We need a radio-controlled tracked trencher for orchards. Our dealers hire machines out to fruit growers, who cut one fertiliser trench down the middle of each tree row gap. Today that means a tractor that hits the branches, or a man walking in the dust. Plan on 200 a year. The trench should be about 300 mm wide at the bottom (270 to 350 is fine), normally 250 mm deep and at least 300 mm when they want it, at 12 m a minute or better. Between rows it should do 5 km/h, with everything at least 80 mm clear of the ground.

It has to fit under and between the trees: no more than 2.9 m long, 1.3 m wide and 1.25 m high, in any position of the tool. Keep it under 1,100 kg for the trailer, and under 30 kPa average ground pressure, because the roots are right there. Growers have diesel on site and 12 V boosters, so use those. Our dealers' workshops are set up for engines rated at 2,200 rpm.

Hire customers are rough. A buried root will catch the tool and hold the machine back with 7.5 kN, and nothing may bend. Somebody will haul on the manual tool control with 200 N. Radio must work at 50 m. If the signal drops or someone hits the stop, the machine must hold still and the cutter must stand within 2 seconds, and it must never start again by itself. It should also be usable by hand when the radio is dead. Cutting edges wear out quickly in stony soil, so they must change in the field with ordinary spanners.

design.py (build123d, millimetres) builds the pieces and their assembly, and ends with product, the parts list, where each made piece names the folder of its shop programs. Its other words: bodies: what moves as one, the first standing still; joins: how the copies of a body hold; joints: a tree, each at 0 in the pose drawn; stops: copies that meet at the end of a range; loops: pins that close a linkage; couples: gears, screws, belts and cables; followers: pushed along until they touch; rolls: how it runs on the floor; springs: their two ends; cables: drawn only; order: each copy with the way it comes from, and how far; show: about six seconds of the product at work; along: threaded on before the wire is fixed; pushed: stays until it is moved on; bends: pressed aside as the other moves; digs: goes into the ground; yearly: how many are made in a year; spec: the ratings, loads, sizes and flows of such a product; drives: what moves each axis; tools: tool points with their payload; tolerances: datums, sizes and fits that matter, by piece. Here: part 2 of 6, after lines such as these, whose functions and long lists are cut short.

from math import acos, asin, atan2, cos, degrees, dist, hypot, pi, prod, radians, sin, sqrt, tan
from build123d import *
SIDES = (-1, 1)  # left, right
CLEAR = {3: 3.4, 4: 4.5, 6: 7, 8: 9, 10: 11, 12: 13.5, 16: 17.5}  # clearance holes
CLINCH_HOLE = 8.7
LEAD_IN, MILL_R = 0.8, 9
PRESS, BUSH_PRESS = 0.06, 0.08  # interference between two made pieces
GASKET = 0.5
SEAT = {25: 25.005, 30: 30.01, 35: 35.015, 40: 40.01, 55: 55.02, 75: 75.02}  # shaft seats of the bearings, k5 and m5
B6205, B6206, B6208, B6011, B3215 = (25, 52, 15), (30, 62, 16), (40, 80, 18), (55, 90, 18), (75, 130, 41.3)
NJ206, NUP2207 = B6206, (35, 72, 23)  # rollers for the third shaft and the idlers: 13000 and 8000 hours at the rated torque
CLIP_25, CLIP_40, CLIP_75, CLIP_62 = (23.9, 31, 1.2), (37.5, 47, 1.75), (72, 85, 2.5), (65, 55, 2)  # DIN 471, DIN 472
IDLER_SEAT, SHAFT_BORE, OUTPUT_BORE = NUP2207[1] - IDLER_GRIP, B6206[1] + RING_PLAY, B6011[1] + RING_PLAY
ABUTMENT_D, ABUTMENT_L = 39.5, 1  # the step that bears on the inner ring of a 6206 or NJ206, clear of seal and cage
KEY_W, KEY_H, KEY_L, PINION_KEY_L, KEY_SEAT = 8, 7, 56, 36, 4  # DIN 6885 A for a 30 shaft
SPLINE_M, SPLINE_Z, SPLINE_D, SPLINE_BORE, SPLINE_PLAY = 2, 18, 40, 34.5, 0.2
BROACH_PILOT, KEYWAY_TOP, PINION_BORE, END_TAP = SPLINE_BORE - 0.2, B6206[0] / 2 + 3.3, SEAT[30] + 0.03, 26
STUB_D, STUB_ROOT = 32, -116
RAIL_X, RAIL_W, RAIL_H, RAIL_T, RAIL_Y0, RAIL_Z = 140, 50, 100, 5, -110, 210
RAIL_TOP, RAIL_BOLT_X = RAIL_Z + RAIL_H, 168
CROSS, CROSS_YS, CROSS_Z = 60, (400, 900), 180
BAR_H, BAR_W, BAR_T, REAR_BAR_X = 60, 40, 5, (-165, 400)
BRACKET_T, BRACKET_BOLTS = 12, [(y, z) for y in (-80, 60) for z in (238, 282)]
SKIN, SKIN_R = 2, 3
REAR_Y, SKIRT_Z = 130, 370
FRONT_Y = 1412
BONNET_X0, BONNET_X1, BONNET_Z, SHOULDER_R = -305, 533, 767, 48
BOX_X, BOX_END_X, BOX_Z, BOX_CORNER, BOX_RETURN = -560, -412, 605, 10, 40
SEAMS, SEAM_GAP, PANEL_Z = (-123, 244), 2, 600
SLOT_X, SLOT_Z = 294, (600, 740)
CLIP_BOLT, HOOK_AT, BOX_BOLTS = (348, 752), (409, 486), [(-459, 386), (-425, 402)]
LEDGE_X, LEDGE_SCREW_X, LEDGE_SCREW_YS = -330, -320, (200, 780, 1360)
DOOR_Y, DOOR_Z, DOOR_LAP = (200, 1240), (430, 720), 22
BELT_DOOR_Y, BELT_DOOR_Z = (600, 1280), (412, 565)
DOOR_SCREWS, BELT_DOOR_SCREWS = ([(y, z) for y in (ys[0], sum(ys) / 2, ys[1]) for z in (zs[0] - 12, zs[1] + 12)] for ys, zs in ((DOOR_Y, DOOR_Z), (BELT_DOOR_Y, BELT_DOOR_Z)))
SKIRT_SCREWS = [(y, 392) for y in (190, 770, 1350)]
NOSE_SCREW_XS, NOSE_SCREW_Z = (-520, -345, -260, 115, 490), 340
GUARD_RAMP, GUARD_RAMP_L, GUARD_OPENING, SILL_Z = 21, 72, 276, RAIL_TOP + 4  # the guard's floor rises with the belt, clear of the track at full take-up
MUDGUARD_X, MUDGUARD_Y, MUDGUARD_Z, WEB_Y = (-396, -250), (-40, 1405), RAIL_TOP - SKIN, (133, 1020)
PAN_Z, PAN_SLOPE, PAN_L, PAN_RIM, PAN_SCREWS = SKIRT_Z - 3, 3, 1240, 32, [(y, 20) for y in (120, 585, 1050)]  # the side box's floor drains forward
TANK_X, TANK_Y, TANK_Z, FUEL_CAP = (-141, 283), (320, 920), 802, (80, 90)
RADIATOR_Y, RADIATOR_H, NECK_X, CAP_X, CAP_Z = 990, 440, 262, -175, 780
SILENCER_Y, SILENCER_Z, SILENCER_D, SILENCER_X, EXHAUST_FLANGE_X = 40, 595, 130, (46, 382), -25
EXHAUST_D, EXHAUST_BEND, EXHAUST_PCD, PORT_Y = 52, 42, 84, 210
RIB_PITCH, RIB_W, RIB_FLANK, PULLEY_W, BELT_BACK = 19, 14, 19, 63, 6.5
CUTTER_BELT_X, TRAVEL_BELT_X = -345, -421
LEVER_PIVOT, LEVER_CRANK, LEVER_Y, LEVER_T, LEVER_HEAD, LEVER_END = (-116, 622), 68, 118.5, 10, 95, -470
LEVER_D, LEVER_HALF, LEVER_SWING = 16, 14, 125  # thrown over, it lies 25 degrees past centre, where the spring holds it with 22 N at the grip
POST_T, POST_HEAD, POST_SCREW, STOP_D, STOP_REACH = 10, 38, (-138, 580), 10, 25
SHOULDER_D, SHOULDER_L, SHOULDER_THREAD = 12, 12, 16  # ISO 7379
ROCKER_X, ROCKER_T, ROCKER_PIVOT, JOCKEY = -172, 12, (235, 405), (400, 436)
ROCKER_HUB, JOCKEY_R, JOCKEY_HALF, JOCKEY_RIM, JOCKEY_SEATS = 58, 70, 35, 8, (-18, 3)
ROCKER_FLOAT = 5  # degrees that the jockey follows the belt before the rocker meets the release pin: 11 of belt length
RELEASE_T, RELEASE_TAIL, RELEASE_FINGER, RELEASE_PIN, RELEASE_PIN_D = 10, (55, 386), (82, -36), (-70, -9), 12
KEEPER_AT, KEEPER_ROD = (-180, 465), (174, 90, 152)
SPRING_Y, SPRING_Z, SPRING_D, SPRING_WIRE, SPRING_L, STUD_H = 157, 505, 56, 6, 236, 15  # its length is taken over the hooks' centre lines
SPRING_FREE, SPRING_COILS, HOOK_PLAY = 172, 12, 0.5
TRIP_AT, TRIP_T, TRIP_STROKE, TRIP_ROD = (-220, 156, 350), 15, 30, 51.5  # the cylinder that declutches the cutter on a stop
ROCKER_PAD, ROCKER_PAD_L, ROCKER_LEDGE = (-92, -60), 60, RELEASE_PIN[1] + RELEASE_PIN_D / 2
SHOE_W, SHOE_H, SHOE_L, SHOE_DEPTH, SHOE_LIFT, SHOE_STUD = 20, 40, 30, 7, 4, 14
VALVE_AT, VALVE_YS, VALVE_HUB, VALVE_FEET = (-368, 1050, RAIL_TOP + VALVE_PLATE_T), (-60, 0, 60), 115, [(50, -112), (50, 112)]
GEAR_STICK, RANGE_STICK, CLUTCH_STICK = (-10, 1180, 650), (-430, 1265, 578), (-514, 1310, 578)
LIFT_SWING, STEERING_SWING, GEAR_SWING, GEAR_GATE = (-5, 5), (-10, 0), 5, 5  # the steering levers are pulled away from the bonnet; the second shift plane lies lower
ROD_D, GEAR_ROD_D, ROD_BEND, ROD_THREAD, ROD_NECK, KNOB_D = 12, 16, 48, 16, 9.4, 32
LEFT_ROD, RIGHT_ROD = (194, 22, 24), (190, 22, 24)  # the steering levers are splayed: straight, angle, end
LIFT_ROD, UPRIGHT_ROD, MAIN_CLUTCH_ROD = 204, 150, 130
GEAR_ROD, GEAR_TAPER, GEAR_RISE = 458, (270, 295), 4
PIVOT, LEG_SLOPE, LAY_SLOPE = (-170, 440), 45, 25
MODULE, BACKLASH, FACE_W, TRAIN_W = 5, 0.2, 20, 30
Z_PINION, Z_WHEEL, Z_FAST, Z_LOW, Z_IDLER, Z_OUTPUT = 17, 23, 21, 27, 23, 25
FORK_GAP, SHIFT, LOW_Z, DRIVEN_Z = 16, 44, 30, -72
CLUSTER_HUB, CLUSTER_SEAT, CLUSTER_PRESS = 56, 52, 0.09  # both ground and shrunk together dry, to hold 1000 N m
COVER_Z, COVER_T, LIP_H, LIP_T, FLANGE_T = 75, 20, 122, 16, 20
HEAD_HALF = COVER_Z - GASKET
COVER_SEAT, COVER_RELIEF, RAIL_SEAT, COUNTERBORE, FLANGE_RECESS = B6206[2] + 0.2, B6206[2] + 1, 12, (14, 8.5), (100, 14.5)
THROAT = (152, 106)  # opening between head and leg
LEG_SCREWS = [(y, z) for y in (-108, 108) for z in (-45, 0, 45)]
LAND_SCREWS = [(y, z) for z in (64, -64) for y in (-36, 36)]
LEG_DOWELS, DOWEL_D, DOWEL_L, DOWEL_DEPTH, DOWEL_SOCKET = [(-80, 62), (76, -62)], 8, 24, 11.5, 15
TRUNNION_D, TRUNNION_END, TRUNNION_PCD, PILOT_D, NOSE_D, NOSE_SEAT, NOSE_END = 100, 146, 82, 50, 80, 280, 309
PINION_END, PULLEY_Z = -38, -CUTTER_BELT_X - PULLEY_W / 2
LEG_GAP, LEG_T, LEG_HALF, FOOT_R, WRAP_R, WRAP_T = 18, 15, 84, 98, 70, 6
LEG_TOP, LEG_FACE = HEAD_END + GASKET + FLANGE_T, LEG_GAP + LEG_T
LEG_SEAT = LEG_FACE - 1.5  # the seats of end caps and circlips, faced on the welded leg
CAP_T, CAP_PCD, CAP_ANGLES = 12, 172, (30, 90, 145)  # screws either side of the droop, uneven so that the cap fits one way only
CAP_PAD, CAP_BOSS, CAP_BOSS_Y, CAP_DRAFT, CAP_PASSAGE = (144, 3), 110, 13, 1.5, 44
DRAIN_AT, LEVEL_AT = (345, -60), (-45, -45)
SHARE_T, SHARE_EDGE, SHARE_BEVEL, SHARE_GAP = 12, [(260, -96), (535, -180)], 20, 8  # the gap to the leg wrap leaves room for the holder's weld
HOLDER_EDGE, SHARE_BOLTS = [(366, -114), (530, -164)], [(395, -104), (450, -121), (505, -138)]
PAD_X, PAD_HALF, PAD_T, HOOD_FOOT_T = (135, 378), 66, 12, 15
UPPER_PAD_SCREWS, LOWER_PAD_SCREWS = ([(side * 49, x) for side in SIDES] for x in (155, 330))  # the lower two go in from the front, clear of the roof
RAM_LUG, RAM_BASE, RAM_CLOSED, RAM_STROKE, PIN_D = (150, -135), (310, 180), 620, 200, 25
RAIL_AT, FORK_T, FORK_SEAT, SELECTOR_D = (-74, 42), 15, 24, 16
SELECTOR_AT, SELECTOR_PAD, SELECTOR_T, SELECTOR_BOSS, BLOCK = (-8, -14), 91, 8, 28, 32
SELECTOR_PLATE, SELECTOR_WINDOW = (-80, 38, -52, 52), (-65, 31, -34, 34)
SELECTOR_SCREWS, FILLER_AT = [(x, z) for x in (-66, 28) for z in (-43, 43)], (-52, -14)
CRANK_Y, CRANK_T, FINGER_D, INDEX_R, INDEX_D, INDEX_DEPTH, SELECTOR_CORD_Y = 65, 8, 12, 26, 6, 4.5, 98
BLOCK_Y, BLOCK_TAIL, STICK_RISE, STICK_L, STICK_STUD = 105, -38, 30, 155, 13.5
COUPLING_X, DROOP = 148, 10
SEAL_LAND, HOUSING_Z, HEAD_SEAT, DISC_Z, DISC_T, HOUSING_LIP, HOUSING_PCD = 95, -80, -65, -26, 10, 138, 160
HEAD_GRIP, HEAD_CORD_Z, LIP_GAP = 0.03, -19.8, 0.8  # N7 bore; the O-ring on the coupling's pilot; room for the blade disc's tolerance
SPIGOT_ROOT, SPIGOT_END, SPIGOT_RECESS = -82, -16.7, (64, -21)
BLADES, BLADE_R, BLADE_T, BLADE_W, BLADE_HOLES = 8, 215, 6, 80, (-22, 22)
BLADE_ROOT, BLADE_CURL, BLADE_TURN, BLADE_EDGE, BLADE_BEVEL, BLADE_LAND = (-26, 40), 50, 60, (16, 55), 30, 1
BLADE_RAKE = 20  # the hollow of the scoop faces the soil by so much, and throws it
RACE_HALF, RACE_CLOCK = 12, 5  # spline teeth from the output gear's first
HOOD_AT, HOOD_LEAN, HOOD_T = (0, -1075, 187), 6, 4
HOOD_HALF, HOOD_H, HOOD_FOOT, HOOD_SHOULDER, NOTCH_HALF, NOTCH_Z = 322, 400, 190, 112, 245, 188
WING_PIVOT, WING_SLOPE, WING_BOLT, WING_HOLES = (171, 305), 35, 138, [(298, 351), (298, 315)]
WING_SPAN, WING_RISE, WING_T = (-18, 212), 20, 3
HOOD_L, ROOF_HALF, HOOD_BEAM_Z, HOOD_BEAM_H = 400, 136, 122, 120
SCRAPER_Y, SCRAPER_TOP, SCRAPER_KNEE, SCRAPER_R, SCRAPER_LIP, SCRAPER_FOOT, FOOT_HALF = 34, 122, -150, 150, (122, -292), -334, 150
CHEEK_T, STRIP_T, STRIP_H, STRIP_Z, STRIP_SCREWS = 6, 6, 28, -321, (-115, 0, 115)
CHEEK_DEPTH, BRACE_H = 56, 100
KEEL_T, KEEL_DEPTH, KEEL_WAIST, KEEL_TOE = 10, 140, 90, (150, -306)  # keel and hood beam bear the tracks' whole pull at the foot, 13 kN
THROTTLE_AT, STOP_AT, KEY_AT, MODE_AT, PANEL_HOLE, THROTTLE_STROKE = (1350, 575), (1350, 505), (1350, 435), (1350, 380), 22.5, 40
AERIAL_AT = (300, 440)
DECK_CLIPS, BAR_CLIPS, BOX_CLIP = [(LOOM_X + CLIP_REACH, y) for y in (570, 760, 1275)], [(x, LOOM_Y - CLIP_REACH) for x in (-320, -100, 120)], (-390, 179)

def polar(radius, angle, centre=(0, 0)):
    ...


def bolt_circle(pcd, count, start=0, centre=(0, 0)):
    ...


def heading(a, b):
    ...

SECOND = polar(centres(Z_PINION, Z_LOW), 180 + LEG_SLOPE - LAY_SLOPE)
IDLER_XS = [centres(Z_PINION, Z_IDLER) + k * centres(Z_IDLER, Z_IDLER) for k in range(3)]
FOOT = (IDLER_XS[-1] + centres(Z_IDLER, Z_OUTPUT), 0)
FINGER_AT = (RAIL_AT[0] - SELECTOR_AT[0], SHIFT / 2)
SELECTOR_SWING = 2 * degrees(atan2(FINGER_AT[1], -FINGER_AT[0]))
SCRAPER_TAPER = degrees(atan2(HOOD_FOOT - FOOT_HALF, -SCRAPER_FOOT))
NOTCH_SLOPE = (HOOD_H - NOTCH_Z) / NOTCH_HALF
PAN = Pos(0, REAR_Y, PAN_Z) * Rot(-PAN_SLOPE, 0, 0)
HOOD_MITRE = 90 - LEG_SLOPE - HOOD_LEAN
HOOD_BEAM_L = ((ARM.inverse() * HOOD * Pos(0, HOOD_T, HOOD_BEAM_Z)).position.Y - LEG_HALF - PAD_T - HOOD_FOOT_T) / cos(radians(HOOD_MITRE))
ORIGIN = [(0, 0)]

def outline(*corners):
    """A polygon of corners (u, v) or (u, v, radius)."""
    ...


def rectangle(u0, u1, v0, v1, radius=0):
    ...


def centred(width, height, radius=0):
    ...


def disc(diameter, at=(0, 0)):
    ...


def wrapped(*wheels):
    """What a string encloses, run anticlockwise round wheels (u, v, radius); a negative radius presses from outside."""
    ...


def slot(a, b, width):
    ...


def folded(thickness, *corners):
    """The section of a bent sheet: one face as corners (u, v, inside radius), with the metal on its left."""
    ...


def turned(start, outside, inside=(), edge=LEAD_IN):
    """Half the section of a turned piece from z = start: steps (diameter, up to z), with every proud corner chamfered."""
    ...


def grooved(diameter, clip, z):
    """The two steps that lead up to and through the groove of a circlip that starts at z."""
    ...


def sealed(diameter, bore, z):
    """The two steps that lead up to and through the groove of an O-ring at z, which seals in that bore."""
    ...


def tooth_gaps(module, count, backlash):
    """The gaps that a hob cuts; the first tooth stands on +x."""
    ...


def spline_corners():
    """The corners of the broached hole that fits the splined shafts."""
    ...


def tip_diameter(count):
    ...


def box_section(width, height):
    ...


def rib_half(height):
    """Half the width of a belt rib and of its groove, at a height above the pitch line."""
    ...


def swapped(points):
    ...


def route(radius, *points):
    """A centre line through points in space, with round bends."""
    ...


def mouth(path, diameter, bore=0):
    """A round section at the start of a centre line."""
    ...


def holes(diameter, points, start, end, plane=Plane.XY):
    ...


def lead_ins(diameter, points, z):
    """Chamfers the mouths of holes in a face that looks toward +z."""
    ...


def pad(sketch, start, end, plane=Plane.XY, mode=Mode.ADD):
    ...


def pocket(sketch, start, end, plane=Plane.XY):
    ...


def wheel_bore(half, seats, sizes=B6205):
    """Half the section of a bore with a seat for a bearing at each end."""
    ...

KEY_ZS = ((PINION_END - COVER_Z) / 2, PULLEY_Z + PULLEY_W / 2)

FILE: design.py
def keyseat(z, length=KEY_L):
    return slot((0, z - (length - KEY_W) / 2), (0, z + (length - KEY_W) / 2), KEY_W)


def keyway():
    return rectangle(0, KEYWAY_TOP, -KEY_W / 2, KEY_W / 2)


def make_input_shaft():
    end = PULLEY_Z + PULLEY_W - 1
    with BuildPart() as piece:
        revolve(turned(-COVER_Z - B6206[2], [(SEAT[30], PINION_END), (38, NOSE_SEAT), (SEAT[30], end)]), Axis.Z)
        pocket([keyseat(KEY_ZS[0], PINION_KEY_L), keyseat(KEY_ZS[1])], B6206[0] / 2 - KEY_SEAT, B6206[0] / 2, Plane.YZ)
        holes(10, ORIGIN, end - END_TAP, end)
    return piece.part


SECOND_CLIPS = (DRIVEN_Z + FACE_W, LOW_Z + FACE_W + 0.25)
OUTPUT_CLIPS = sorted(z for start in (LEG_GAP + B6011[2], COUPLING_X - RACE_HALF - CLIP_40[2], COUPLING_X + RACE_HALF) for z in (start, -start - CLIP_40[2]))
OUTPUT_END = COUPLING_X + RACE_HALF + 6


def lay_shaft(clips):
    end = COVER_Z + B6206[2]
    with BuildPart() as piece:
        revolve(turned(-end, [(SEAT[30], DRIVEN_Z), *(step for z in clips for step in grooved(SPLINE_D, CLIP_40, z)), (SPLINE_D, -DRIVEN_Z), (SEAT[30], end)]), Axis.Z)
        pocket(tooth_gaps(SPLINE_M, SPLINE_Z, SPLINE_PLAY), DRIVEN_Z, -DRIVEN_Z)
    return piece.part


def make_second_shaft():
    return lay_shaft(SECOND_CLIPS)


def make_third_shaft():
    return lay_shaft(())


def make_output_shaft():
    with BuildPart() as piece:
        revolve(turned(-OUTPUT_END, [*(step for z in OUTPUT_CLIPS for step in grooved(SPLINE_D, CLIP_40, z)), (SPLINE_D, OUTPUT_END)]), Axis.Z)
        pocket(tooth_gaps(SPLINE_M, SPLINE_Z, SPLINE_PLAY), -OUTPUT_END, OUTPUT_END)
    return piece.part


def make_input_pinion():
    with BuildPart() as piece:
        revolve(turned(-COVER_Z, [(ABUTMENT_D, ABUTMENT_L - COVER_Z), (46, DRIVEN_Z), (tip_diameter(Z_PINION), DRIVEN_Z + FACE_W), (52, PINION_END)], [(PINION_BORE, PINION_END)]), Axis.Z)
        pocket(tooth_gaps(MODULE, Z_PINION, BACKLASH), DRIVEN_Z, DRIVEN_Z + FACE_W)
        pocket(keyway(), -COVER_Z, PINION_END)
    return piece.part


def splined_gear(count, width):
    with BuildPart() as piece:
        revolve(turned(0, [(tip_diameter(count), width)], [(BROACH_PILOT, width)]), Axis.Z)
        pocket(tooth_gaps(MODULE, count, BACKLASH), 0, width)
        pocket(outline(*spline_corners()), 0, width)
    return piece.part


def make_lay_gear():
    return splined_gear(Z_WHEEL, FACE_W)


def make_low_gear():
    return splined_gear(Z_LOW, FACE_W)


def make_train_pinion():
    return splined_gear(Z_PINION, TRAIN_W)


def make_cluster_gear():
    with BuildPart() as piece:
        revolve(turned(-FORK_GAP - FACE_W, [(CLUSTER_SEAT + CLUSTER_PRESS, -FORK_GAP), (CLUSTER_HUB, 0), (tip_diameter(Z_PINION), FACE_W)], [(BROACH_PILOT, FACE_W)]), Axis.Z)
        pocket(tooth_gaps(MODULE, Z_PINION, BACKLASH), 0, FACE_W)
        pocket(outline(*spline_corners()), -FORK_GAP - FACE_W, FACE_W)
    return piece.part


def make_cluster_ring_gear():
    with BuildPart() as piece:
        revolve(turned(0, [(tip_diameter(Z_FAST), FACE_W)], [(CLUSTER_SEAT, FACE_W)]), Axis.Z)
        pocket(tooth_gaps(MODULE, Z_FAST, BACKLASH), 0, FACE_W)
    return piece.part


def make_idler_gear():
    with BuildPart() as piece:
        revolve(turned(-TRAIN_W / 2, [(tip_diameter(Z_IDLER), TRAIN_W / 2)], [(65, -NUP2207[2] / 2), (IDLER_SEAT, TRAIN_W / 2)], 0.5), Axis.Z)
        pocket(tooth_gaps(MODULE, Z_IDLER, BACKLASH), -TRAIN_W / 2, TRAIN_W / 2)
    return piece.part


def make_output_gear():
    end = LEG_GAP + B6011[2]
    with BuildPart() as piece:
        revolve(turned(-end, [(SEAT[55], -LEG_GAP), (63, -TRAIN_W / 2), (tip_diameter(Z_OUTPUT), TRAIN_W / 2), (63, LEG_GAP), (SEAT[55], end)],
                       [(BROACH_PILOT, end)]), Axis.Z)
        pocket(tooth_gaps(MODULE, Z_OUTPUT, BACKLASH), -TRAIN_W / 2, TRAIN_W / 2)
        pocket(outline(*spline_corners()), -end, end)
    return piece.part


def ring(bore, diameter, length, edge=0.0):
    with BuildPart() as piece:
        revolve(turned(0, [(diameter, length)], [(bore, length)], edge), Axis.Z)
    return piece.part


def make_thrust_spacer():
    """Lies on a bearing seat against the end of the splines: its wide face stops the gears, its step bears on the inner ring."""
    length = DRIVEN_Z + COVER_Z
    with BuildPart() as piece:
        revolve(turned(0, [(50, length - ABUTMENT_L), (ABUTMENT_D, length)], [(B6206[0] + 0.1, length)], 0.5), Axis.Z)
    return piece.part


def make_short_spacer():
    return ring(SPLINE_D + 0.3, 50, LOW_Z - TRAIN_W / 2, 0.5)


def make_long_spacer():
    return ring(SPLINE_D + 0.3, 50, -DRIVEN_Z - LOW_Z - FACE_W - 0.15, 0.5)


def make_idler_spacer():
    """Its neck is pressed into the bearing's inner ring, so that gear, bearing and both spacers go into the leg as one."""
    with BuildPart() as piece:
        revolve(turned(0.5, [(SEAT[35], NUP2207[2] / 2), (46, LEG_GAP - 0.3)], [(PIN_D, LEG_GAP - 0.3)], 1), Axis.Z)
    return piece.part


def make_seal_sleeve():
    return ring(B6206[0] + 0.1, 40, PULLEY_Z - NOSE_SEAT - B6206[2], 0.5)


# ---------------------------------------------------------------- speed selector

def make_shift_fork():
    """Its eye lies on the origin, its jaw along +x."""
    reach = dist(RAIL_AT, SECOND)
    with BuildPart() as piece:
        extrude(wrapped((0, 0, 21), (reach, 0, 42)), FORK_T)
        pocket(slot((reach, 0), (reach + 50, 0), CLUSTER_HUB + 2), 0, FORK_T)
        pocket(rectangle(reach + 12, reach + 50, -50, 50), 0, FORK_T)
        Hole(FORK_SEAT / 2)
    return piece.part


def make_fork_sleeve():
    collar = -FINGER_D - 0.7
    with BuildPart() as piece:
        revolve(turned(collar - 6, [(40, collar), (FORK_SEAT + 3, 0), (FORK_SEAT + PRESS, FORK_T)], [(SELECTOR_D, FORK_T)], 0.5), Axis.Z)
    return piece.part


def make_fork_rail():
    with BuildPart() as piece:
        revolve(turned(0.2 - COVER_Z - RAIL_SEAT, [(SELECTOR_D - 0.06, COVER_Z + RAIL_SEAT - 0.2)]), Axis.Z)
    return piece.part


INDEX_HOLES = [polar(INDEX_R, 180 - turn, SELECTOR_AT[::-1]) for turn in (0, SELECTOR_SWING)]


def make_selector_cover():
    with BuildPart() as piece:
        extrude(rectangle(*SELECTOR_PLATE[2:], *SELECTOR_PLATE[:2], 10), SELECTOR_T)
        holes(CLEAR[8], swapped(SELECTOR_SCREWS), 0, SELECTOR_T)
        holes(SELECTOR_BOSS, swapped([SELECTOR_AT]), 0, SELECTOR_T)
        holes(16, swapped([FILLER_AT]), 0, SELECTOR_T)
        holes(INDEX_D + 0.2, INDEX_HOLES, SELECTOR_T - INDEX_DEPTH, SELECTOR_T)
    return piece.part


def make_selector_gasket():
    with BuildPart() as piece:
        extrude(rectangle(*SELECTOR_PLATE[2:], *SELECTOR_PLATE[:2], 10), GASKET)
        pocket(rectangle(*SELECTOR_WINDOW[2:], *SELECTOR_WINDOW[:2], MILL_R), 0, GASKET)
        holes(CLEAR[8], swapped(SELECTOR_SCREWS), 0, GASKET)
    return piece.part


def make_selector_bush():
    with BuildPart() as piece:
        revolve(turned(CRANK_Y + CRANK_T + 0.3, [(SELECTOR_BOSS - 2, SELECTOR_PAD), (SELECTOR_BOSS + PRESS, SELECTOR_PAD + GASKET + SELECTOR_T), (34, BLOCK_Y)],
                       [(SELECTOR_D, BLOCK_Y)], 0.4), Axis.Z)
    return piece.part


def make_selector_shaft():
    journal = SELECTOR_D - 0.06
    with BuildPart() as piece:
        revolve(turned(CRANK_Y, [*sealed(journal, SELECTOR_D, SELECTOR_CORD_Y), (journal, BLOCK_Y + BLOCK)]), Axis.Z)
        holes(5, [(0, BLOCK_Y + BLOCK / 2)], -BLOCK, BLOCK, Plane.XZ)
    return piece.part


def make_selector_crank():
    with BuildPart() as piece:
        extrude(wrapped((0, 0, 14), (*FINGER_AT[::-1], 10)), CRANK_T)
        Hole(SELECTOR_D / 2)
        holes(FINGER_D, swapped([FINGER_AT]), 0, CRANK_T)
    return piece.part


STICK_SEAT = Plane(origin=(BLOCK, 0, 0), x_dir=(0, 1, 0), z_dir=(cos(radians(STICK_RISE)), 0, sin(radians(STICK_RISE))))


def make_selector_block():
    with BuildPart() as piece:
        extrude(Plane.YZ.offset(BLOCK_TAIL) * centred(BLOCK, BLOCK), 100)
        split(bisect_by=STICK_SEAT, keep=Keep.BOTTOM)
        holes(SELECTOR_D, ORIGIN, -BLOCK / 2, BLOCK / 2)
        holes(12, [(-INDEX_R, 0)], -BLOCK / 2, BLOCK / 2)
        holes(5, ORIGIN, -BLOCK, BLOCK, Plane.XZ)
        holes(10, ORIGIN, -STICK_STUD - 5.5, 0, STICK_SEAT)
    return piece.part


def make_selector_lever():
    with BuildPart() as piece:
        revolve(turned(-STICK_STUD, [(10, -3), (7.8, 0), (20, 70), (15, STICK_L - ROD_THREAD), (ROD_NECK, STICK_L - ROD_THREAD + 3), (ROD_D, STICK_L)]), Axis.Z)
    return piece.part


# ---------------------------------------------------------------- leg and cutter heads

def make_leg_flange():
    """Its face toward the gear head lies at z = 0; the recess clears the change gears."""
    with BuildPart() as piece:
        extrude(centred(2 * LIP_H + 6, 2 * HEAD_HALF, 8), FLANGE_T)
        pocket(centred(2 * WRAP_R, 2 * LEG_GAP), 0, FLANGE_T)
        pocket(centred(FLANGE_RECESS[0], THROAT[1], MILL_R), 0, FLANGE_RECESS[1])
        holes(CLEAR[12], LEG_SCREWS, 0, FLANGE_T)
        holes(CLEAR[8], LAND_SCREWS, 0, FLANGE_T)
        holes(DOWEL_D, LEG_DOWELS, 0, DOWEL_SOCKET)
    return piece.part


def make_leg_gasket():
    with BuildPart() as piece:
        extrude(centred(2 * LIP_H, 2 * HEAD_HALF, 8), GASKET)
        pocket(centred(*THROAT, MILL_R), 0, GASKET)
        holes(CLEAR[12], LEG_SCREWS, 0, GASKET)
        holes(CLEAR[8], LEG_DOWELS + LAND_SCREWS, 0, GASKET)
    return piece.part


def cap_screws(down=-90, centre=(0, 0)):
    return [polar(CAP_PCD / 2, down + side * angle, centre) for angle in CAP_ANGLES for side in SIDES]


LEG_PINS, CAP_SEAT_D, CLIP_SEAT_D = [RAM_LUG, *((x, 0) for x in IDLER_XS)], 2 * FOOT_R + 4, CLIP_25[1] + 4


def make_leg_plate():
    """The left one; its inner face lies at z = 0."""
    seat = LEG_SEAT - LEG_GAP
    with BuildPart() as piece:
        extrude(rectangle(LEG_TOP, FOOT[0], -LEG_HALF, LEG_HALF), LEG_T)
        extrude(disc(2 * FOOT_R, FOOT), LEG_T)
        extrude(wrapped((*RAM_LUG, 30), (RAM_LUG[0] + 30, -40, 70)), LEG_T)
        holes(PIN_D, LEG_PINS, 0, LEG_T)
        holes(2 * WRAP_R, [FOOT], 0, LEG_T)
        holes(CAP_SEAT_D, [FOOT], seat, LEG_T)
        holes(CLIP_SEAT_D, LEG_PINS, seat, LEG_T)
        lead_ins(PIN_D, LEG_PINS, seat)
        holes(10, [DRAIN_AT, *cap_screws(LEG_SLOPE - 90, FOOT)], 0, LEG_T)
    return piece.part


def make_right_leg_plate():
    """The pins and their O-rings enter it from inside the leg."""
    left = make_leg_plate()
    with BuildPart() as piece:
        mirror(left, Plane.XY)
        lead_ins(PIN_D, LEG_PINS, 0)
    return piece.part


def make_leg_wrap():
    with BuildPart() as piece:
        extrude(slot((0, 0), FOOT, 2 * (WRAP_R + WRAP_T)), LEG_GAP, both=True)
        pocket(slot((0, 0), FOOT, 2 * WRAP_R), -LEG_GAP, LEG_GAP)
        split(bisect_by=Plane.YZ.offset(LEG_TOP))
    return piece.part


def make_share_holder():
    """Welded to the leg wrap and along the right leg plate; its small hole lets the tap for an end cap screw run out."""
    (heel, toe), thickness = HOLDER_EDGE, LEG_GAP - SHARE_T / 2
    with BuildPart() as piece:
        extrude(outline((heel[0], -40), heel, toe, (toe[0] - 25, -40)), thickness)
        pocket(slot((0, 0), FOOT, 2 * (WRAP_R + WRAP_T)), 0, thickness)
        holes(CLEAR[12], SHARE_BOLTS, 0, thickness)
        holes(CLEAR[10], cap_screws(LEG_SLOPE - 90, FOOT)[:1], 0, thickness)
    return piece.part


def make_leg_share(sharp=True):
    """Splits the ridge that the two heads leave between them, so that it falls to the blades, and takes the wear off the leg."""
    heel, toe = SHARE_EDGE
    edge = Plane(Pos(*heel) * Rot(0, 0, heading(heel, toe)) * Plane.YZ.location)
    with BuildPart() as piece:
        extrude(outline((heel[0], 0), heel, toe, (toe[0] - 20, -40)), SHARE_T / 2, both=True)
        pocket(slot((0, 0), FOOT, 2 * (WRAP_R + WRAP_T + SHARE_GAP)), -SHARE_T, SHARE_T)
        holes(CLEAR[12], SHARE_BOLTS, -SHARE_T, SHARE_T)
        if sharp:
            pocket([outline((0, side * BLADE_LAND), polar(20, side * SHARE_BEVEL, (0, side * BLADE_LAND)), (0, side * SHARE_T)) for side in SIDES], -20, dist(heel, toe) + 20, edge)
    return piece.part


SPIGOT = Pos(0, 0, COUPLING_X) * Rot(DROOP, 0, 0)  # the cutter head's frame, seen from the end cap, whose +y is up


def cap_section():
    seat, top = LEG_GAP + B6011[2] + 0.2, LEG_FACE + CAP_T + CAP_PAD[1]
    return turned(LEG_GAP + 0.5, [(2 * WRAP_R - 0.06, LEG_SEAT + GASKET), (2 * FOOT_R, LEG_FACE + CAP_T), (CAP_PAD[0], top)], [(OUTPUT_BORE, seat), (80, seat + 3), (CAP_PASSAGE - 2 * LEAD_IN, top)])


def spigot_section():
    return turned(SPIGOT_ROOT - 2, [(SEAL_LAND, HEAD_SEAT), *grooved(SEAT[75], CLIP_75, HEAD_SEAT + B3215[2]), (SEAT[75], SPIGOT_END)], [(0, SPIGOT_RECESS[1]), (SPIGOT_RECESS[0], SPIGOT_END)])


def cap_boss(stock=0):
    """The cast boss under the spigot, with a fillet at its foot."""
    radius, foot = CAP_BOSS / 2, LEG_FACE + CAP_T + CAP_PAD[1]
    with BuildPart() as boss:
        revolve(Pos(0, CAP_BOSS_Y, foot) * (Plane.XZ * outline((0, -2), (radius + 3, -2), (radius + 3, 0), (radius, 0, 2.5), polar(50, 90 + CAP_DRAFT, (radius, 0)), (0, 50))),
                Axis((0, CAP_BOSS_Y, 0), (0, 0, 1)))
        split(bisect_by=Plane(SPIGOT).offset(SPIGOT_ROOT + stock), keep=Keep.BOTTOM)
    return boss.part


def make_end_cap():
    """One casting with the drooping spigot of the cutter head, whose axis meets the output shaft's in the ball coupling."""
    boss = cap_boss()
    with BuildPart() as piece:
        revolve(cap_section(), Axis.Z)
        add(boss)
        revolve(SPIGOT * spigot_section(), Axis(SPIGOT))
        holes(CAP_PASSAGE, ORIGIN, 0, COUPLING_X)
        holes(CLEAR[10], cap_screws(), LEG_SEAT, LEG_FACE + CAP_T)
    return piece.part


def make_end_cap_gasket():
    with BuildPart() as piece:
        extrude(disc(2 * FOOT_R), GASKET)
        Hole(WRAP_R + 0.3)
        holes(CLEAR[10], cap_screws(), 0, GASKET)
    return piece.part


def make_head_housing():
    end = DISC_Z + DISC_T - LIP_GAP
    with BuildPart() as piece:
        revolve(turned(HOUSING_Z, [(146, DISC_Z - 16), (180, DISC_Z), (HOUSING_LIP, end)], [(120, HEAD_SEAT), (B3215[1] - HEAD_GRIP, end)]), Axis.Z)
        holes(10, bolt_circle(HOUSING_PCD, 6), DISC_Z - 16, DISC_Z)
    return piece.part


def make_blade_disc():
    """A hub, four spokes and a rim with a seat for each blade."""
    seat = outline((150, -44), (BLADE_R + 20, -44, 6), (BLADE_R + 20, 44, 6), (150, 44))
    window = ((disc(320) - disc(210)) & rectangle(30, 200, 30, 200)).face()
    turns = [Rot(0, 0, k * 360 / BLADES) for k in range(BLADES)]
    with BuildPart() as piece:
        extrude(disc(390), DISC_T)
        extrude([turn * seat for turn in turns], DISC_T)
        pocket([turn * window.fillet_2d(12, window.vertices()) for turn in turns[::2]], 0, DISC_T)
        pocket([turn * disc(13, (BLADE_R, y)) for turn in turns for y in BLADE_HOLES], 0, DISC_T)
        Hole(HOUSING_LIP / 2 + 0.2)
        holes(CLEAR[10], bolt_circle(HOUSING_PCD, 6), 0, DISC_T)
    return piece.part


BLADE_TIP = Plane(Pos(BLADE_ROOT[1], 0, BLADE_CURL + BLADE_T) * Rot(0, -BLADE_TURN, 0) * Pos(0, 0, -BLADE_CURL - BLADE_T))
BLADE_CUT = [(BLADE_EDGE[1], -BLADE_W / 2), (BLADE_EDGE[0], BLADE_W / 2)]


def make_right_hand_blade():
    """A flat root and a curved scoop, sharp along its leading side and on the swept end; it moves along the line of its holes, toward +y."""
    knee = (BLADE_CURL + BLADE_T) * tan(radians(BLADE_TURN / 2))
    corner = (BLADE_ROOT[1] + knee, 0)
    tip = polar(knee + BLADE_EDGE[1] + 1, BLADE_TURN, corner)
    end = Plane(BLADE_TIP.location * Pos(*BLADE_CUT[0]) * Rot(0, 0, heading(*BLADE_CUT)) * Plane.YZ.location)
    side = Plane(origin=(BLADE_ROOT[0] - 1, BLADE_W / 2, 0), x_dir=(0, -1, 0), z_dir=(-1, 0, 0))
    bevel = outline((-50, -1), (0, -1), (0, BLADE_LAND), polar(13, BLADE_BEVEL, (0, BLADE_LAND)), (-50, BLADE_T + 1))
    with BuildPart() as piece:
        extrude(Plane.XZ * folded(BLADE_T, (BLADE_ROOT[0], 0), (*corner, BLADE_CURL), tip), BLADE_W / 2, both=True)
        sweep(side * outline(polar(-1, BLADE_BEVEL, (0, BLADE_LAND)), polar(13, BLADE_BEVEL, (0, BLADE_LAND)), (-1, BLADE_T + 1)),
              route(BLADE_CURL + BLADE_T, side.origin, *((x, BLADE_W / 2, z) for x, z in (corner, tip))), mode=Mode.SUBTRACT)
        pocket(bevel, -10, 110, end)
        holes(13, [polar(y, 90 + BLADE_RAKE) for y in BLADE_HOLES], 0, BLADE_T)
    return piece.part


def make_left_hand_blade():
    right = make_right_hand_blade()
    with BuildPart() as piece:
        mirror(right, Plane.XZ)
    return piece.part


# ---------------------------------------------------------------- hood

WING_BOLTS = [WING_PIVOT, polar(WING_BOLT, WING_SLOPE, WING_PIVOT)]
CHEEK_PLANE = Plane(Pos(HOOD_FOOT, 0, 0) * Rot(0, SCRAPER_TAPER, 0) * Plane.YZ.location).offset(-CHEEK_T)
BRACE_Z = SCRAPER_TOP - BRACE_H / 2


def make_hood_plate():
    half = [(HOOD_FOOT, 0), (HOOD_HALF, HOOD_SHOULDER, 4), (HOOD_HALF, HOOD_H, 42), (NOTCH_HALF, HOOD_H, 12)]
    with BuildPart() as piece:
        extrude(outline(*half, (0, NOTCH_Z, 5), *((-x, *rest) for x, *rest in half[::-1])), HOOD_T)
        holes(CLEAR[10], [(side * x, z) for side in SIDES for x, z in WING_BOLTS + WING_HOLES], 0, HOOD_T)
    return piece.part


ROOF_Z = HOOD_BEAM_Z + HOOD_BEAM_H / 2 - 2 * WING_T * (hypot(1, NOTCH_SLOPE) - 1)  # where the roof's undersides would meet


def make_hood_roof():
    eave = ROOF_HALF * NOTCH_SLOPE
    with BuildPart() as piece:
        extrude(Plane.XZ * folded(WING_T, (-ROOF_HALF, eave), (0, 0, WING_T), (ROOF_HALF, eave)), HOOD_L - HOOD_T)
    return piece.part


def make_hood_wing():
    """Turns about its inner bolt at the origin to set how far the soil is thrown."""
    half, (x0, x1) = (HOOD_L - HOOD_T) / 2, WING_SPAN
    with BuildPart() as piece:
        extrude(Plane.YZ.offset(x0) * folded(WING_T, (half, -60), (half, WING_RISE, WING_T), (-half, WING_RISE, WING_T), (-half, -60)), x1 - x0)
        pad(outline((x0, 30), (x0, -16, 8), (160, -58, 8), (x1, 4), (x1, 30)), -half, half, Plane.XZ, Mode.INTERSECT)
        holes(CLEAR[10], ORIGIN, -half, half, Plane.XZ)
        pocket(slot((WING_BOLT - 11, 0), (WING_BOLT, 0), CLEAR[10]), -half, half, Plane.XZ)
    return piece.part


def make_wing_lug():
    with BuildPart() as piece:
        extrude(wrapped((0, 0, 16), (-48, -16, 11)), STRIP_T)
        Hole(CLEAR[10] / 2)
    return piece.part


KEEL_SLOT, KEEL_SLOT_W = [(0, SCRAPER_Y), (0, SCRAPER_Y + KEEL_DEPTH)], KEEL_T + 0.4


def make_hood_beam():
    """Its notched end lies on the brace; the keel is welded into slots in its top and its bottom."""
    half = HOOD_BEAM_H / 2
    with BuildPart() as piece:
        extrude(Plane.XZ * box_section(CROSS, HOOD_BEAM_H), -HOOD_BEAM_L - HOOD_BEAM_H)
        split(bisect_by=Plane(origin=(0, HOOD_BEAM_L, 0), z_dir=(0, *polar(1, 180 - HOOD_MITRE))))
        pocket(rectangle(-CROSS, CROSS, 0, SCRAPER_Y), -half, SCRAPER_TOP - HOOD_BEAM_Z)
        pocket(slot(*KEEL_SLOT, KEEL_SLOT_W), -half, half)
        holes(6, [(0, 300)], -half, 0)  # vent and drain
    return piece.part


def hood_seat(thickness, tapped, clear):
    with BuildPart() as piece:
        extrude(rectangle(-PAD_HALF, PAD_HALF, *PAD_X, 10), thickness)
        holes(12, tapped, 0, thickness)
        holes(CLEAR[12], clear, 0, thickness)
    return piece.part


def make_hood_foot():
    return hood_seat(HOOD_FOOT_T, LOWER_PAD_SCREWS, UPPER_PAD_SCREWS)


def make_leg_pad():
    return hood_seat(PAD_T, UPPER_PAD_SCREWS, LOWER_PAD_SCREWS)


def trailing_section():
    return folded(HOOD_T, (SCRAPER_Y, SCRAPER_TOP), (SCRAPER_Y, SCRAPER_KNEE, SCRAPER_R), (*SCRAPER_LIP, 6), (SCRAPER_LIP[0], SCRAPER_FOOT))


def make_trailing_plate():
    with BuildPart() as piece:
        extrude(Plane.YZ * trailing_section(), HOOD_HALF)
        split(bisect_by=CHEEK_PLANE.offset(-0.15), keep=Keep.BOTTOM)
        mirror(about=Plane.YZ)
        holes(CLEAR[8], [(x, STRIP_Z) for x in STRIP_SCREWS], -SCRAPER_LIP[0] - HOOD_T, -SCRAPER_LIP[0], Plane.XZ)
    return piece.part


def make_trailing_cheek():
    front, (lip_y, lip_z) = HOOD_T + CHEEK_DEPTH, SCRAPER_LIP
    with BuildPart() as piece:
        extrude(outline((HOOD_T, SCRAPER_TOP), (HOOD_T, SCRAPER_KNEE - 10, SCRAPER_R + 30), (lip_y - 12, SCRAPER_FOOT - 2, 5), (lip_y + 7, SCRAPER_FOOT - 2),
                        (lip_y + 7, lip_z, 10), (front, SCRAPER_KNEE, SCRAPER_R), (front, SCRAPER_TOP)), CHEEK_T)
    return piece.part


def make_trailing_keel():
    """Runs down the front of the trailing plate, in the lee of the leg and between the two heads' blades."""
    back, top, (lip_y, lip_z), skin = SCRAPER_Y + HOOD_T, HOOD_BEAM_Z + HOOD_BEAM_H / 2 - 0.5, SCRAPER_LIP, HOOD_T / 2
    with BuildPart() as piece:
        extrude(outline((back, top), (back, SCRAPER_TOP), (back - skin, SCRAPER_TOP - HOOD_T), (back - skin, SCRAPER_KNEE, SCRAPER_R), (lip_y + skin, lip_z), (lip_y + skin, KEEL_TOE[1]),
                        (*KEEL_TOE, 10), (back + KEEL_WAIST, SCRAPER_KNEE, SCRAPER_R), (back + KEEL_DEPTH, top - HOOD_BEAM_H - 10, 40), (back + KEEL_DEPTH, top)), KEEL_T)
        pocket(trailing_section(), 0, KEEL_T)
    return piece.part


def make_trailing_brace():
    """A tube between hood plate and trailing plate, which takes the cheeks' moment to the hood beam."""
    with BuildPart() as piece:
        extrude(Plane.YZ * box_section(SCRAPER_Y - HOOD_T, BRACE_H), HOOD_HALF)
        split(bisect_by=Plane(Pos(0, 0, -BRACE_Z) * CHEEK_PLANE.location), keep=Keep.BOTTOM)
        mirror(about=Plane.YZ)
        holes(6, ORIGIN, -BRACE_H / 2, 0)  # vent and drain
    return piece.part


def make_foot_strip():
    with BuildPart() as piece:
        extrude(centred(2 * FOOT_HALF - 12, STRIP_H, 3), STRIP_T)
        holes(CLEAR[8], [(x, 0) for x in STRIP_SCREWS], 0, STRIP_T)
    return piece.part


# ---------------------------------------------------------------- cutter clutch

SPRING_X, HUB_NIPPLE = ROCKER_X - ROCKER_T / 2, (0, 27)


def make_lever_post():
    """The lever's stop pin lies on its shoulder while the cutter runs, and against its lug when the lever is thrown over."""
    (x, z), stop = LEVER_PIVOT, STOP_D / 2
    lug = outline((0, -stop), (STOP_REACH + 4, -stop), (STOP_REACH + 4, -stop - 7, 3), (5, 1 - POST_HEAD / 2))
    with BuildPart() as piece:
        extrude(outline((x - 40, RAIL_TOP + 8), (x + 10, RAIL_TOP + 8), (x + 10, z - 60), (x - 2, z - 45), (x - 2, z - stop), (x - 40, z - stop, 6), (x - 40, SPRING_Z + 30),
                        (SPRING_X - 16, SPRING_Z + 16, 8), (SPRING_X - 16, SPRING_Z - 16, 8), (x - 40, SPRING_Z - 30)), POST_T)
        extrude(disc(POST_HEAD, LEVER_PIVOT), POST_T)
        extrude(Pos(x, z) * Rot(0, 0, 180 - LEVER_SWING) * lug, POST_T)
        holes(10, [LEVER_PIVOT], 0, POST_T)
        holes(CLEAR[6], [POST_SCREW], 0, POST_T)
        holes(CLEAR[8], [(SPRING_X, SPRING_Z)], 0, POST_T)
    return piece.part


def make_post_gusset():
    """Stands on the rear bar and props the lever post against the jockey spring."""
    with BuildPart() as piece:
        extrude(outline((0, 0), (BAR_W - 2, 0), (12, SPRING_Z + 30 - SKIRT_Z, 5), (0, SPRING_Z + 30 - SKIRT_Z)), POST_T)
    return piece.part

def make_clutch_lever_head():
    with BuildPart() as piece:
        extrude(outline((-LEVER_HEAD, -LEVER_HALF), (LEVER_HALF, -LEVER_HALF, 13), (LEVER_HALF, LEVER_HALF, 13), (-LEVER_HEAD, LEVER_HALF)), LEVER_T)
        Hole(SHOULDER_D / 2)
        holes(STOP_D, [(-STOP_REACH, 0)], 0, LEVER_T)
        holes(8, [(-LEVER_CRANK, 0)], 0, LEVER_T)
    return piece.part


def make_clutch_lever_rod():
    with BuildPart() as piece:
        extrude(disc(LEVER_D), LEVER_PIVOT[0] - LEVER_HEAD - LEVER_END)
    return piece.part


def make_rocker_post():
    foot = RAIL_TOP - ROCKER_PIVOT[1]
    with BuildPart() as piece:
        extrude(outline((-45, foot), (45, foot), (24, 26, 20), (-24, 26, 20)), BRACKET_T)
        Hole(PIN_D / 2 + 0.1)
    return piece.part


def make_rocker_pin():
    with BuildPart() as piece:
        journal = PIN_D - 0.2
        revolve(turned(-BRACKET_T - 12, [(PIN_D, -12), (STUB_D - 0.3, 0), *grooved(journal, CLIP_25, ROCKER_HUB + 0.3), (journal, ROCKER_HUB + 5)]), Axis.Z)
    return piece.part


def on_rocker(at):
    return (at[0] - ROCKER_PIVOT[0], at[1] - ROCKER_PIVOT[1])


def make_jockey_rocker():
    """The spring on its horn presses the jockey into the belt; its tail carries the pad that lifts it off."""
    nose, (horn, hook) = on_rocker(JOCKEY), on_rocker((SPRING_Y + SPRING_L + HOOK_PLAY, SPRING_Z))
    (end, root), notch = ROCKER_PAD, ROCKER_LEDGE + RELEASE_T
    with BuildPart() as piece:
        extrude(wrapped((0, 0, 32), (*nose, 28)), ROCKER_T)
        extrude(Rot(0, 0, -ROCKER_FLOAT) * outline((0, ROCKER_LEDGE), (0, 30), (end, notch + 14, 5), (end, notch), (root, notch), (root, ROCKER_LEDGE)), ROCKER_T)
        extrude(outline((horn + 8, nose[1]), (horn + 33, nose[1]), (horn + 33, hook + 12, 25), (horn - 12, hook + 12, 11), (horn - 12, hook - 12, 11), (horn + 8, hook - 12, 4)), ROCKER_T)
        Hole(40.2 / 2)
        holes(STUB_D + 0.2, [nose], 0, ROCKER_T)
        holes(CLEAR[8], [(horn, hook)], 0, ROCKER_T)
    return piece.part


def make_release_arm():
    """The link lifts its tail; at the end of the throw its finger presses the interlock switch."""
    tail = on_rocker(RELEASE_TAIL)
    with BuildPart() as piece:
        extrude(wrapped((0, 0, 28), (*tail, 12)), RELEASE_T)
        extrude(wrapped((0, 0, 20), (*RELEASE_FINGER, 12)), RELEASE_T)
        Hole(STUB_D / 2)
        holes(RELEASE_PIN_D, [RELEASE_PIN], 0, RELEASE_T)
        holes(8, [tail], 0, RELEASE_T)
    return piece.part


def make_belt_keeper():
    """Holds up the slack upper strand, so that the belt stands off the running engine pulley."""
    return bent_lever(KEEPER_ROD)


def make_rocker_hub():
    with BuildPart() as piece:
        revolve(turned(0, [(40, ROCKER_HUB)], [(PIN_D, ROCKER_HUB)]), Axis.Z)
        holes(6, [HUB_NIPPLE], -20, 0, Plane.YZ)
    return piece.part


def make_jockey_roller():
    hub, dish = -JOCKEY_SEATS[0], 2 * (JOCKEY_R - JOCKEY_RIM)
    with BuildPart() as piece:
        revolve(turned(-JOCKEY_HALF, [(2 * JOCKEY_R, JOCKEY_HALF)], [(dish, -hub), (STUB_D, hub), (dish, JOCKEY_HALF)]), Axis.Z)
        revolve(wheel_bore(hub, JOCKEY_SEATS), Axis.Z, mode=Mode.SUBTRACT)
    return piece.part


def make_jockey_spring():
    return ring(SPRING_D - 2 * SPRING_WIRE, SPRING_D, SPRING_L)


def make_rocker_pad():
    """Welded across the rocker's tail: the release pin lifts it, or the trip cylinder, whatever the hand lever does."""
    with BuildPart() as piece:
        extrude(Plane.XZ.offset(-ROCKER_LEDGE) * rectangle(*ROCKER_PAD, 0, ROCKER_PAD_L, 2), -RELEASE_T)
    return piece.part


def make_trip_bracket():
    """Welded into the open end of the rear bar."""
    half = TRIP_AT[1] - REAR_Y - BAR_T
    with BuildPart() as piece:
        extrude(outline((-26, -half, 12), (90, -half), (90, half), (-26, half, 12)), TRIP_T)
        Hole(22 / 2)
    return piece.part


def make_brake_post():
    """Reaches in between the cutter belt's strands; its fork lets the shoe find its groove before the nut is tightened."""
    x, z, foot = CUTTER_BELT_X, PIVOT[1], -RAIL_X - RAIL_W
    with BuildPart() as piece:
        extrude(outline((foot, RAIL_TOP), (foot + 40, RAIL_TOP), (foot + 40, z + 22, 60), (x - 30, z + 22, 6), (x - 30, z - 32, 10), (foot - 60, z - 32, 30), (foot, RAIL_TOP + 20, 20)), BRACKET_T)
        pocket(rectangle(x - 13, x + 13, z - 11, z + 50, 11), 0, BRACKET_T)
    return piece.part


def shoe_corners():
    """The section of the brake shoe, from its back at z = 0 to the wedge that fits a belt groove."""
    tip = rib_half(-SHOE_DEPTH)
    half = [(tip, -SHOE_L), (SHOE_W / 2, (SHOE_W / 2 - tip) / tan(radians(RIB_FLANK)) - SHOE_L), (SHOE_W / 2, 0)]
    return [*half, *((-x, z) for x, z in half[::-1])]


def make_brake_shoe():
    with BuildPart() as piece:
        extrude(Plane.XZ * outline(*shoe_corners()), SHOE_H / 2, both=True)
        holes(8, ORIGIN, -SHOE_STUD - 5, 0)
    return piece.part


# ---------------------------------------------------------------- hand levers, threaded at both ends

def straight_lever(length):
    with BuildPart() as piece:
        revolve(turned(0, [(ROD_D, length)]), Axis.Z)
    return piece.part


def lever_line(straight, angle, end):
    knee = ROD_BEND * tan(radians(angle / 2))
    x, z = polar(knee + end, 90 - angle, (0, straight + knee))
    return route(ROD_BEND, (0, 0, 0), (0, 0, straight + knee), (x, 0, z))


def bent_lever(sizes):
    path = lever_line(*sizes)
    with BuildPart() as piece:
        sweep(mouth(path, ROD_D), path)
    return piece.part


def make_lift_lever():
    return straight_lever(LIFT_ROD)


def make_right_steering_lever():
    return bent_lever(RIGHT_ROD)


def make_left_steering_lever():
    return bent_lever(LEFT_ROD)


def make_upright_lever():
    return straight_lever(UPRIGHT_ROD)


def make_main_clutch_rod():
    return straight_lever(MAIN_CLUTCH_ROD)


def make_gear_lever():
    """Stout under the bonnet, and as slim as the other levers outside it."""
    with BuildPart() as piece:
        revolve(Plane.XZ * outline((0, 0), (GEAR_ROD_D / 2, 0), (GEAR_ROD_D / 2, GEAR_TAPER[0]), (ROD_D / 2, GEAR_TAPER[1]), (ROD_D / 2, GEAR_ROD), (0, GEAR_ROD)), Axis.Z)
        chamfer(piece.faces().filter_by(GeomType.PLANE).edges(), LEAD_IN)
    return piece.part


# ---------------------------------------------------------------- covers

def make_bonnet():
    ledge, (stick_x, stick_y, stick_z), rim = BOX_Z - 2 * SKIN, GEAR_STICK, GEAR_ROD_D / 2 + 4
    throw, upper, lower = (round((stick_x - BONNET_X0) * tan(radians(angle))) for angle in (GEAR_SWING, GEAR_RISE, GEAR_RISE - GEAR_GATE))
    with BuildPart() as piece:
        extrude(Plane.XZ.offset(-FRONT_Y) * folded(SKIN, (BONNET_X1, SKIRT_Z), (BONNET_X1, BONNET_Z, SKIN_R), (BONNET_X0, BONNET_Z, SHOULDER_R),
                                                   (BONNET_X0, ledge + SKIN, SKIN_R), (LEDGE_X, ledge + SKIN)), FRONT_Y - REAR_Y - SKIN)
        pocket(rectangle(TANK_X[0] - 5, TANK_X[1] + 5, TANK_Y[0] - 18, TANK_Y[1] + 18, 40), BONNET_Z - SKIN, BONNET_Z)
        holes(60, [(CAP_X, RADIATOR_Y)], BONNET_Z - SKIN, BONNET_Z)
        pocket(slot((NECK_X, RADIATOR_Y), (NECK_X, TANK_Y[1] - 20), 60), BONNET_Z - SKIN, BONNET_Z)
        pocket(rectangle(stick_y - throw - rim, stick_y + throw + rim, stick_z + lower - rim, stick_z + upper + rim, rim), BONNET_X0, BONNET_X0 + SKIN, Plane.YZ)  # both planes of the gear lever
        pocket(rectangle(*DOOR_Y, *DOOR_Z, 20), BONNET_X1 - SKIN, BONNET_X1, Plane.YZ)
        holes(CLINCH_HOLE, DOOR_SCREWS, BONNET_X1 - SKIN, BONNET_X1, Plane.YZ)
        holes(CLEAR[6] + 1, SKIRT_SCREWS, BONNET_X1 - SKIN, BONNET_X1, Plane.YZ)
        holes(CLINCH_HOLE, [(LEDGE_SCREW_X, y) for y in LEDGE_SCREW_YS], ledge, ledge + SKIN)
    return piece.part


def make_left_rear_panel():
    seam = SEAMS[0] - SEAM_GAP / 2
    with BuildPart() as piece:
        extrude(outline((BONNET_X0, PANEL_Z), (seam - 34, PANEL_Z), (seam - 34, POST_SCREW[1] - 15, 4), (seam, POST_SCREW[1] - 15, 4),
                        (seam, BONNET_Z), (BONNET_X0, BONNET_Z, SHOULDER_R + SKIN)), SKIN)
        holes(CLINCH_HOLE, [POST_SCREW], 0, SKIN)
    return piece.part


def make_middle_rear_panel():
    with BuildPart() as piece:
        extrude(rectangle(SEAMS[0] + SEAM_GAP / 2, SEAMS[1] - SEAM_GAP / 2, PANEL_Z, BONNET_Z), SKIN)
        holes(EXHAUST_D + 18, [(EXHAUST_FLANGE_X - EXHAUST_BEND, SILENCER_Z)], 0, SKIN)
        pocket(rectangle(SEAMS[0] - 10, LEVER_PIVOT[0] + 24, PANEL_Z - 10, LEVER_PIVOT[1] + 9, 5), 0, SKIN)  # passes the lever's screw
    return piece.part


def make_right_rear_panel():
    with BuildPart() as piece:
        extrude(outline((SEAMS[1] + SEAM_GAP / 2, SKIRT_Z), (BONNET_X1, SKIRT_Z), (BONNET_X1, BONNET_Z, SKIN_R + SKIN), (SEAMS[1] + SEAM_GAP / 2, BONNET_Z)), SKIN)
        pocket(slot((SLOT_X, SLOT_Z[0]), (SLOT_X, SLOT_Z[1]), 7), 0, SKIN)
        holes(CLEAR[8], [CLIP_BOLT], 0, SKIN)
        holes(CLINCH_HOLE, [HOOK_AT], 0, SKIN)
    return piece.part


def make_front_panel():
    with BuildPart() as piece:
        extrude(outline((BONNET_X0, SILL_Z), (BONNET_X1, SILL_Z, 5), (BONNET_X1, BONNET_Z, SKIN_R + SKIN), (BONNET_X0, BONNET_Z, SHOULDER_R + SKIN)), SKIN)
        pocket([slot((x, z), (x + 200, z), 16) for x in (-236, 14, 264) for z in range(440, 720, 36)], 0, SKIN)  # cooling air
        holes(CLEAR[6] + 1, [(x, NOSE_SCREW_Z) for x in NOSE_SCREW_XS[2:]], 0, SKIN)
    return piece.part


def make_service_door():
    with BuildPart() as piece:
        extrude(rectangle(DOOR_Y[0] - DOOR_LAP, DOOR_Y[1] + DOOR_LAP, DOOR_Z[0] - DOOR_LAP, DOOR_Z[1] + DOOR_LAP, 15), SKIN)
        pocket([slot((y, 520), (y, 670), 10) for y in range(480, 780, 26)], 0, SKIN)  # cooling air
        holes(CLEAR[6], DOOR_SCREWS, 0, SKIN)
    return piece.part


def on_pan(along, up=0):
    return tuple((PAN * Pos(0, along, up)).position)[1:]


def lever_slot(y, swing):
    """Long enough for the swing, and to lift the box off over the bent ends."""
    rise = BOX_Z - VALVE_AT[2] - VALVE_HUB
    return slot(*((VALVE_AT[0] + round(rise * tan(radians(angle))) + side * 10, VALVE_AT[1] + y) for angle, side in zip(swing, SIDES)), ROD_D + 5)


VALVE_SWINGS = (LIFT_SWING, STEERING_SWING, STEERING_SWING)


def make_side_box():
    top, wall, rear, seam, flat = (BOX_Z - SKIN, BOX_Z), BOX_X + SKIN, REAR_Y + SKIN, REAR_Y + BOX_RETURN, BOX_X + 2 * SKIN + SKIN_R
    with BuildPart() as piece:
        extrude(Plane.XZ.offset(-FRONT_Y) * folded(SKIN, (BONNET_X0 - 4, BOX_Z), (BOX_X, BOX_Z, SKIN_R), (BOX_X, SILL_Z)), FRONT_Y - seam)
        pad(outline((wall, rear, BOX_CORNER), (BONNET_X0 - 4, rear), (BONNET_X0 - 4, seam), (flat, seam), (flat, seam - SKIN_R), (wall, seam - SKIN_R)), *top)
        pocket(outline(on_pan(0, 6), on_pan(0, -70), on_pan(PAN_L, 6)), BOX_X, wall, Plane.YZ)
        pocket([lever_slot(y, swing) for y, swing in zip(VALVE_YS, VALVE_SWINGS)], *top)
        pocket([slot((x, y - 8), (x, y + 8), ROD_D + 5) for x, y, _ in (RANGE_STICK, CLUTCH_STICK)], *top)
        holes(CLEAR[6] + 1, [(LEDGE_SCREW_X, y) for y in LEDGE_SCREW_YS], *top)
        pocket(rectangle(*BELT_DOOR_Y, *BELT_DOOR_Z, 20), BOX_X, wall, Plane.YZ)
        holes(CLINCH_HOLE, BELT_DOOR_SCREWS + [on_pan(*at) for at in PAN_SCREWS], BOX_X, wall, Plane.YZ)
        holes(CLEAR[8], [BOX_CLIP], *top)
        holes(PANEL_HOLE, [THROTTLE_AT, STOP_AT, KEY_AT, MODE_AT], BOX_X, wall, Plane.YZ)
        holes(CLEAR[10], [AERIAL_AT], BOX_X, wall, Plane.YZ)
    return piece.part


def make_belt_door():
    with BuildPart() as piece:
        extrude(rectangle(BELT_DOOR_Y[0] - DOOR_LAP, BELT_DOOR_Y[1] + DOOR_LAP, BELT_DOOR_Z[0] - DOOR_LAP, BELT_DOOR_Z[1] + DOOR_LAP, 15), SKIN)
        holes(CLEAR[6], BELT_DOOR_SCREWS, 0, SKIN)
    return piece.part


def make_side_box_rear():
    """Wraps round the box's upright corner."""
    with BuildPart() as piece:
        pad(folded(SKIN, (BOX_X, REAR_Y + BOX_RETURN), (BOX_X, REAR_Y, BOX_CORNER), (BOX_END_X, REAR_Y)), SKIRT_Z, BOX_Z)
        holes(CLEAR[6] + 1, BOX_BOLTS, -REAR_Y - SKIN, -REAR_Y, Plane.XZ)
    return piece.part


def make_side_box_floor():
    """Closes the box under the travel belt; its rim lies outside the box's wall."""
    with BuildPart() as piece:
        extrude(Plane.XZ.offset(-PAN_L) * folded(SKIN, (BOX_X - SKIN, PAN_RIM), (BOX_X - SKIN, 0, SKIN_R), (MUDGUARD_X[0], 0)), PAN_L)
        pocket(rectangle(BOX_X - SKIN, BOX_X + 6, 0, 2 * BOX_CORNER), 0, PAN_RIM)
        holes(CLEAR[6] + 1, PAN_SCREWS, BOX_X - SKIN, BOX_X, Plane.YZ)
    return piece.part
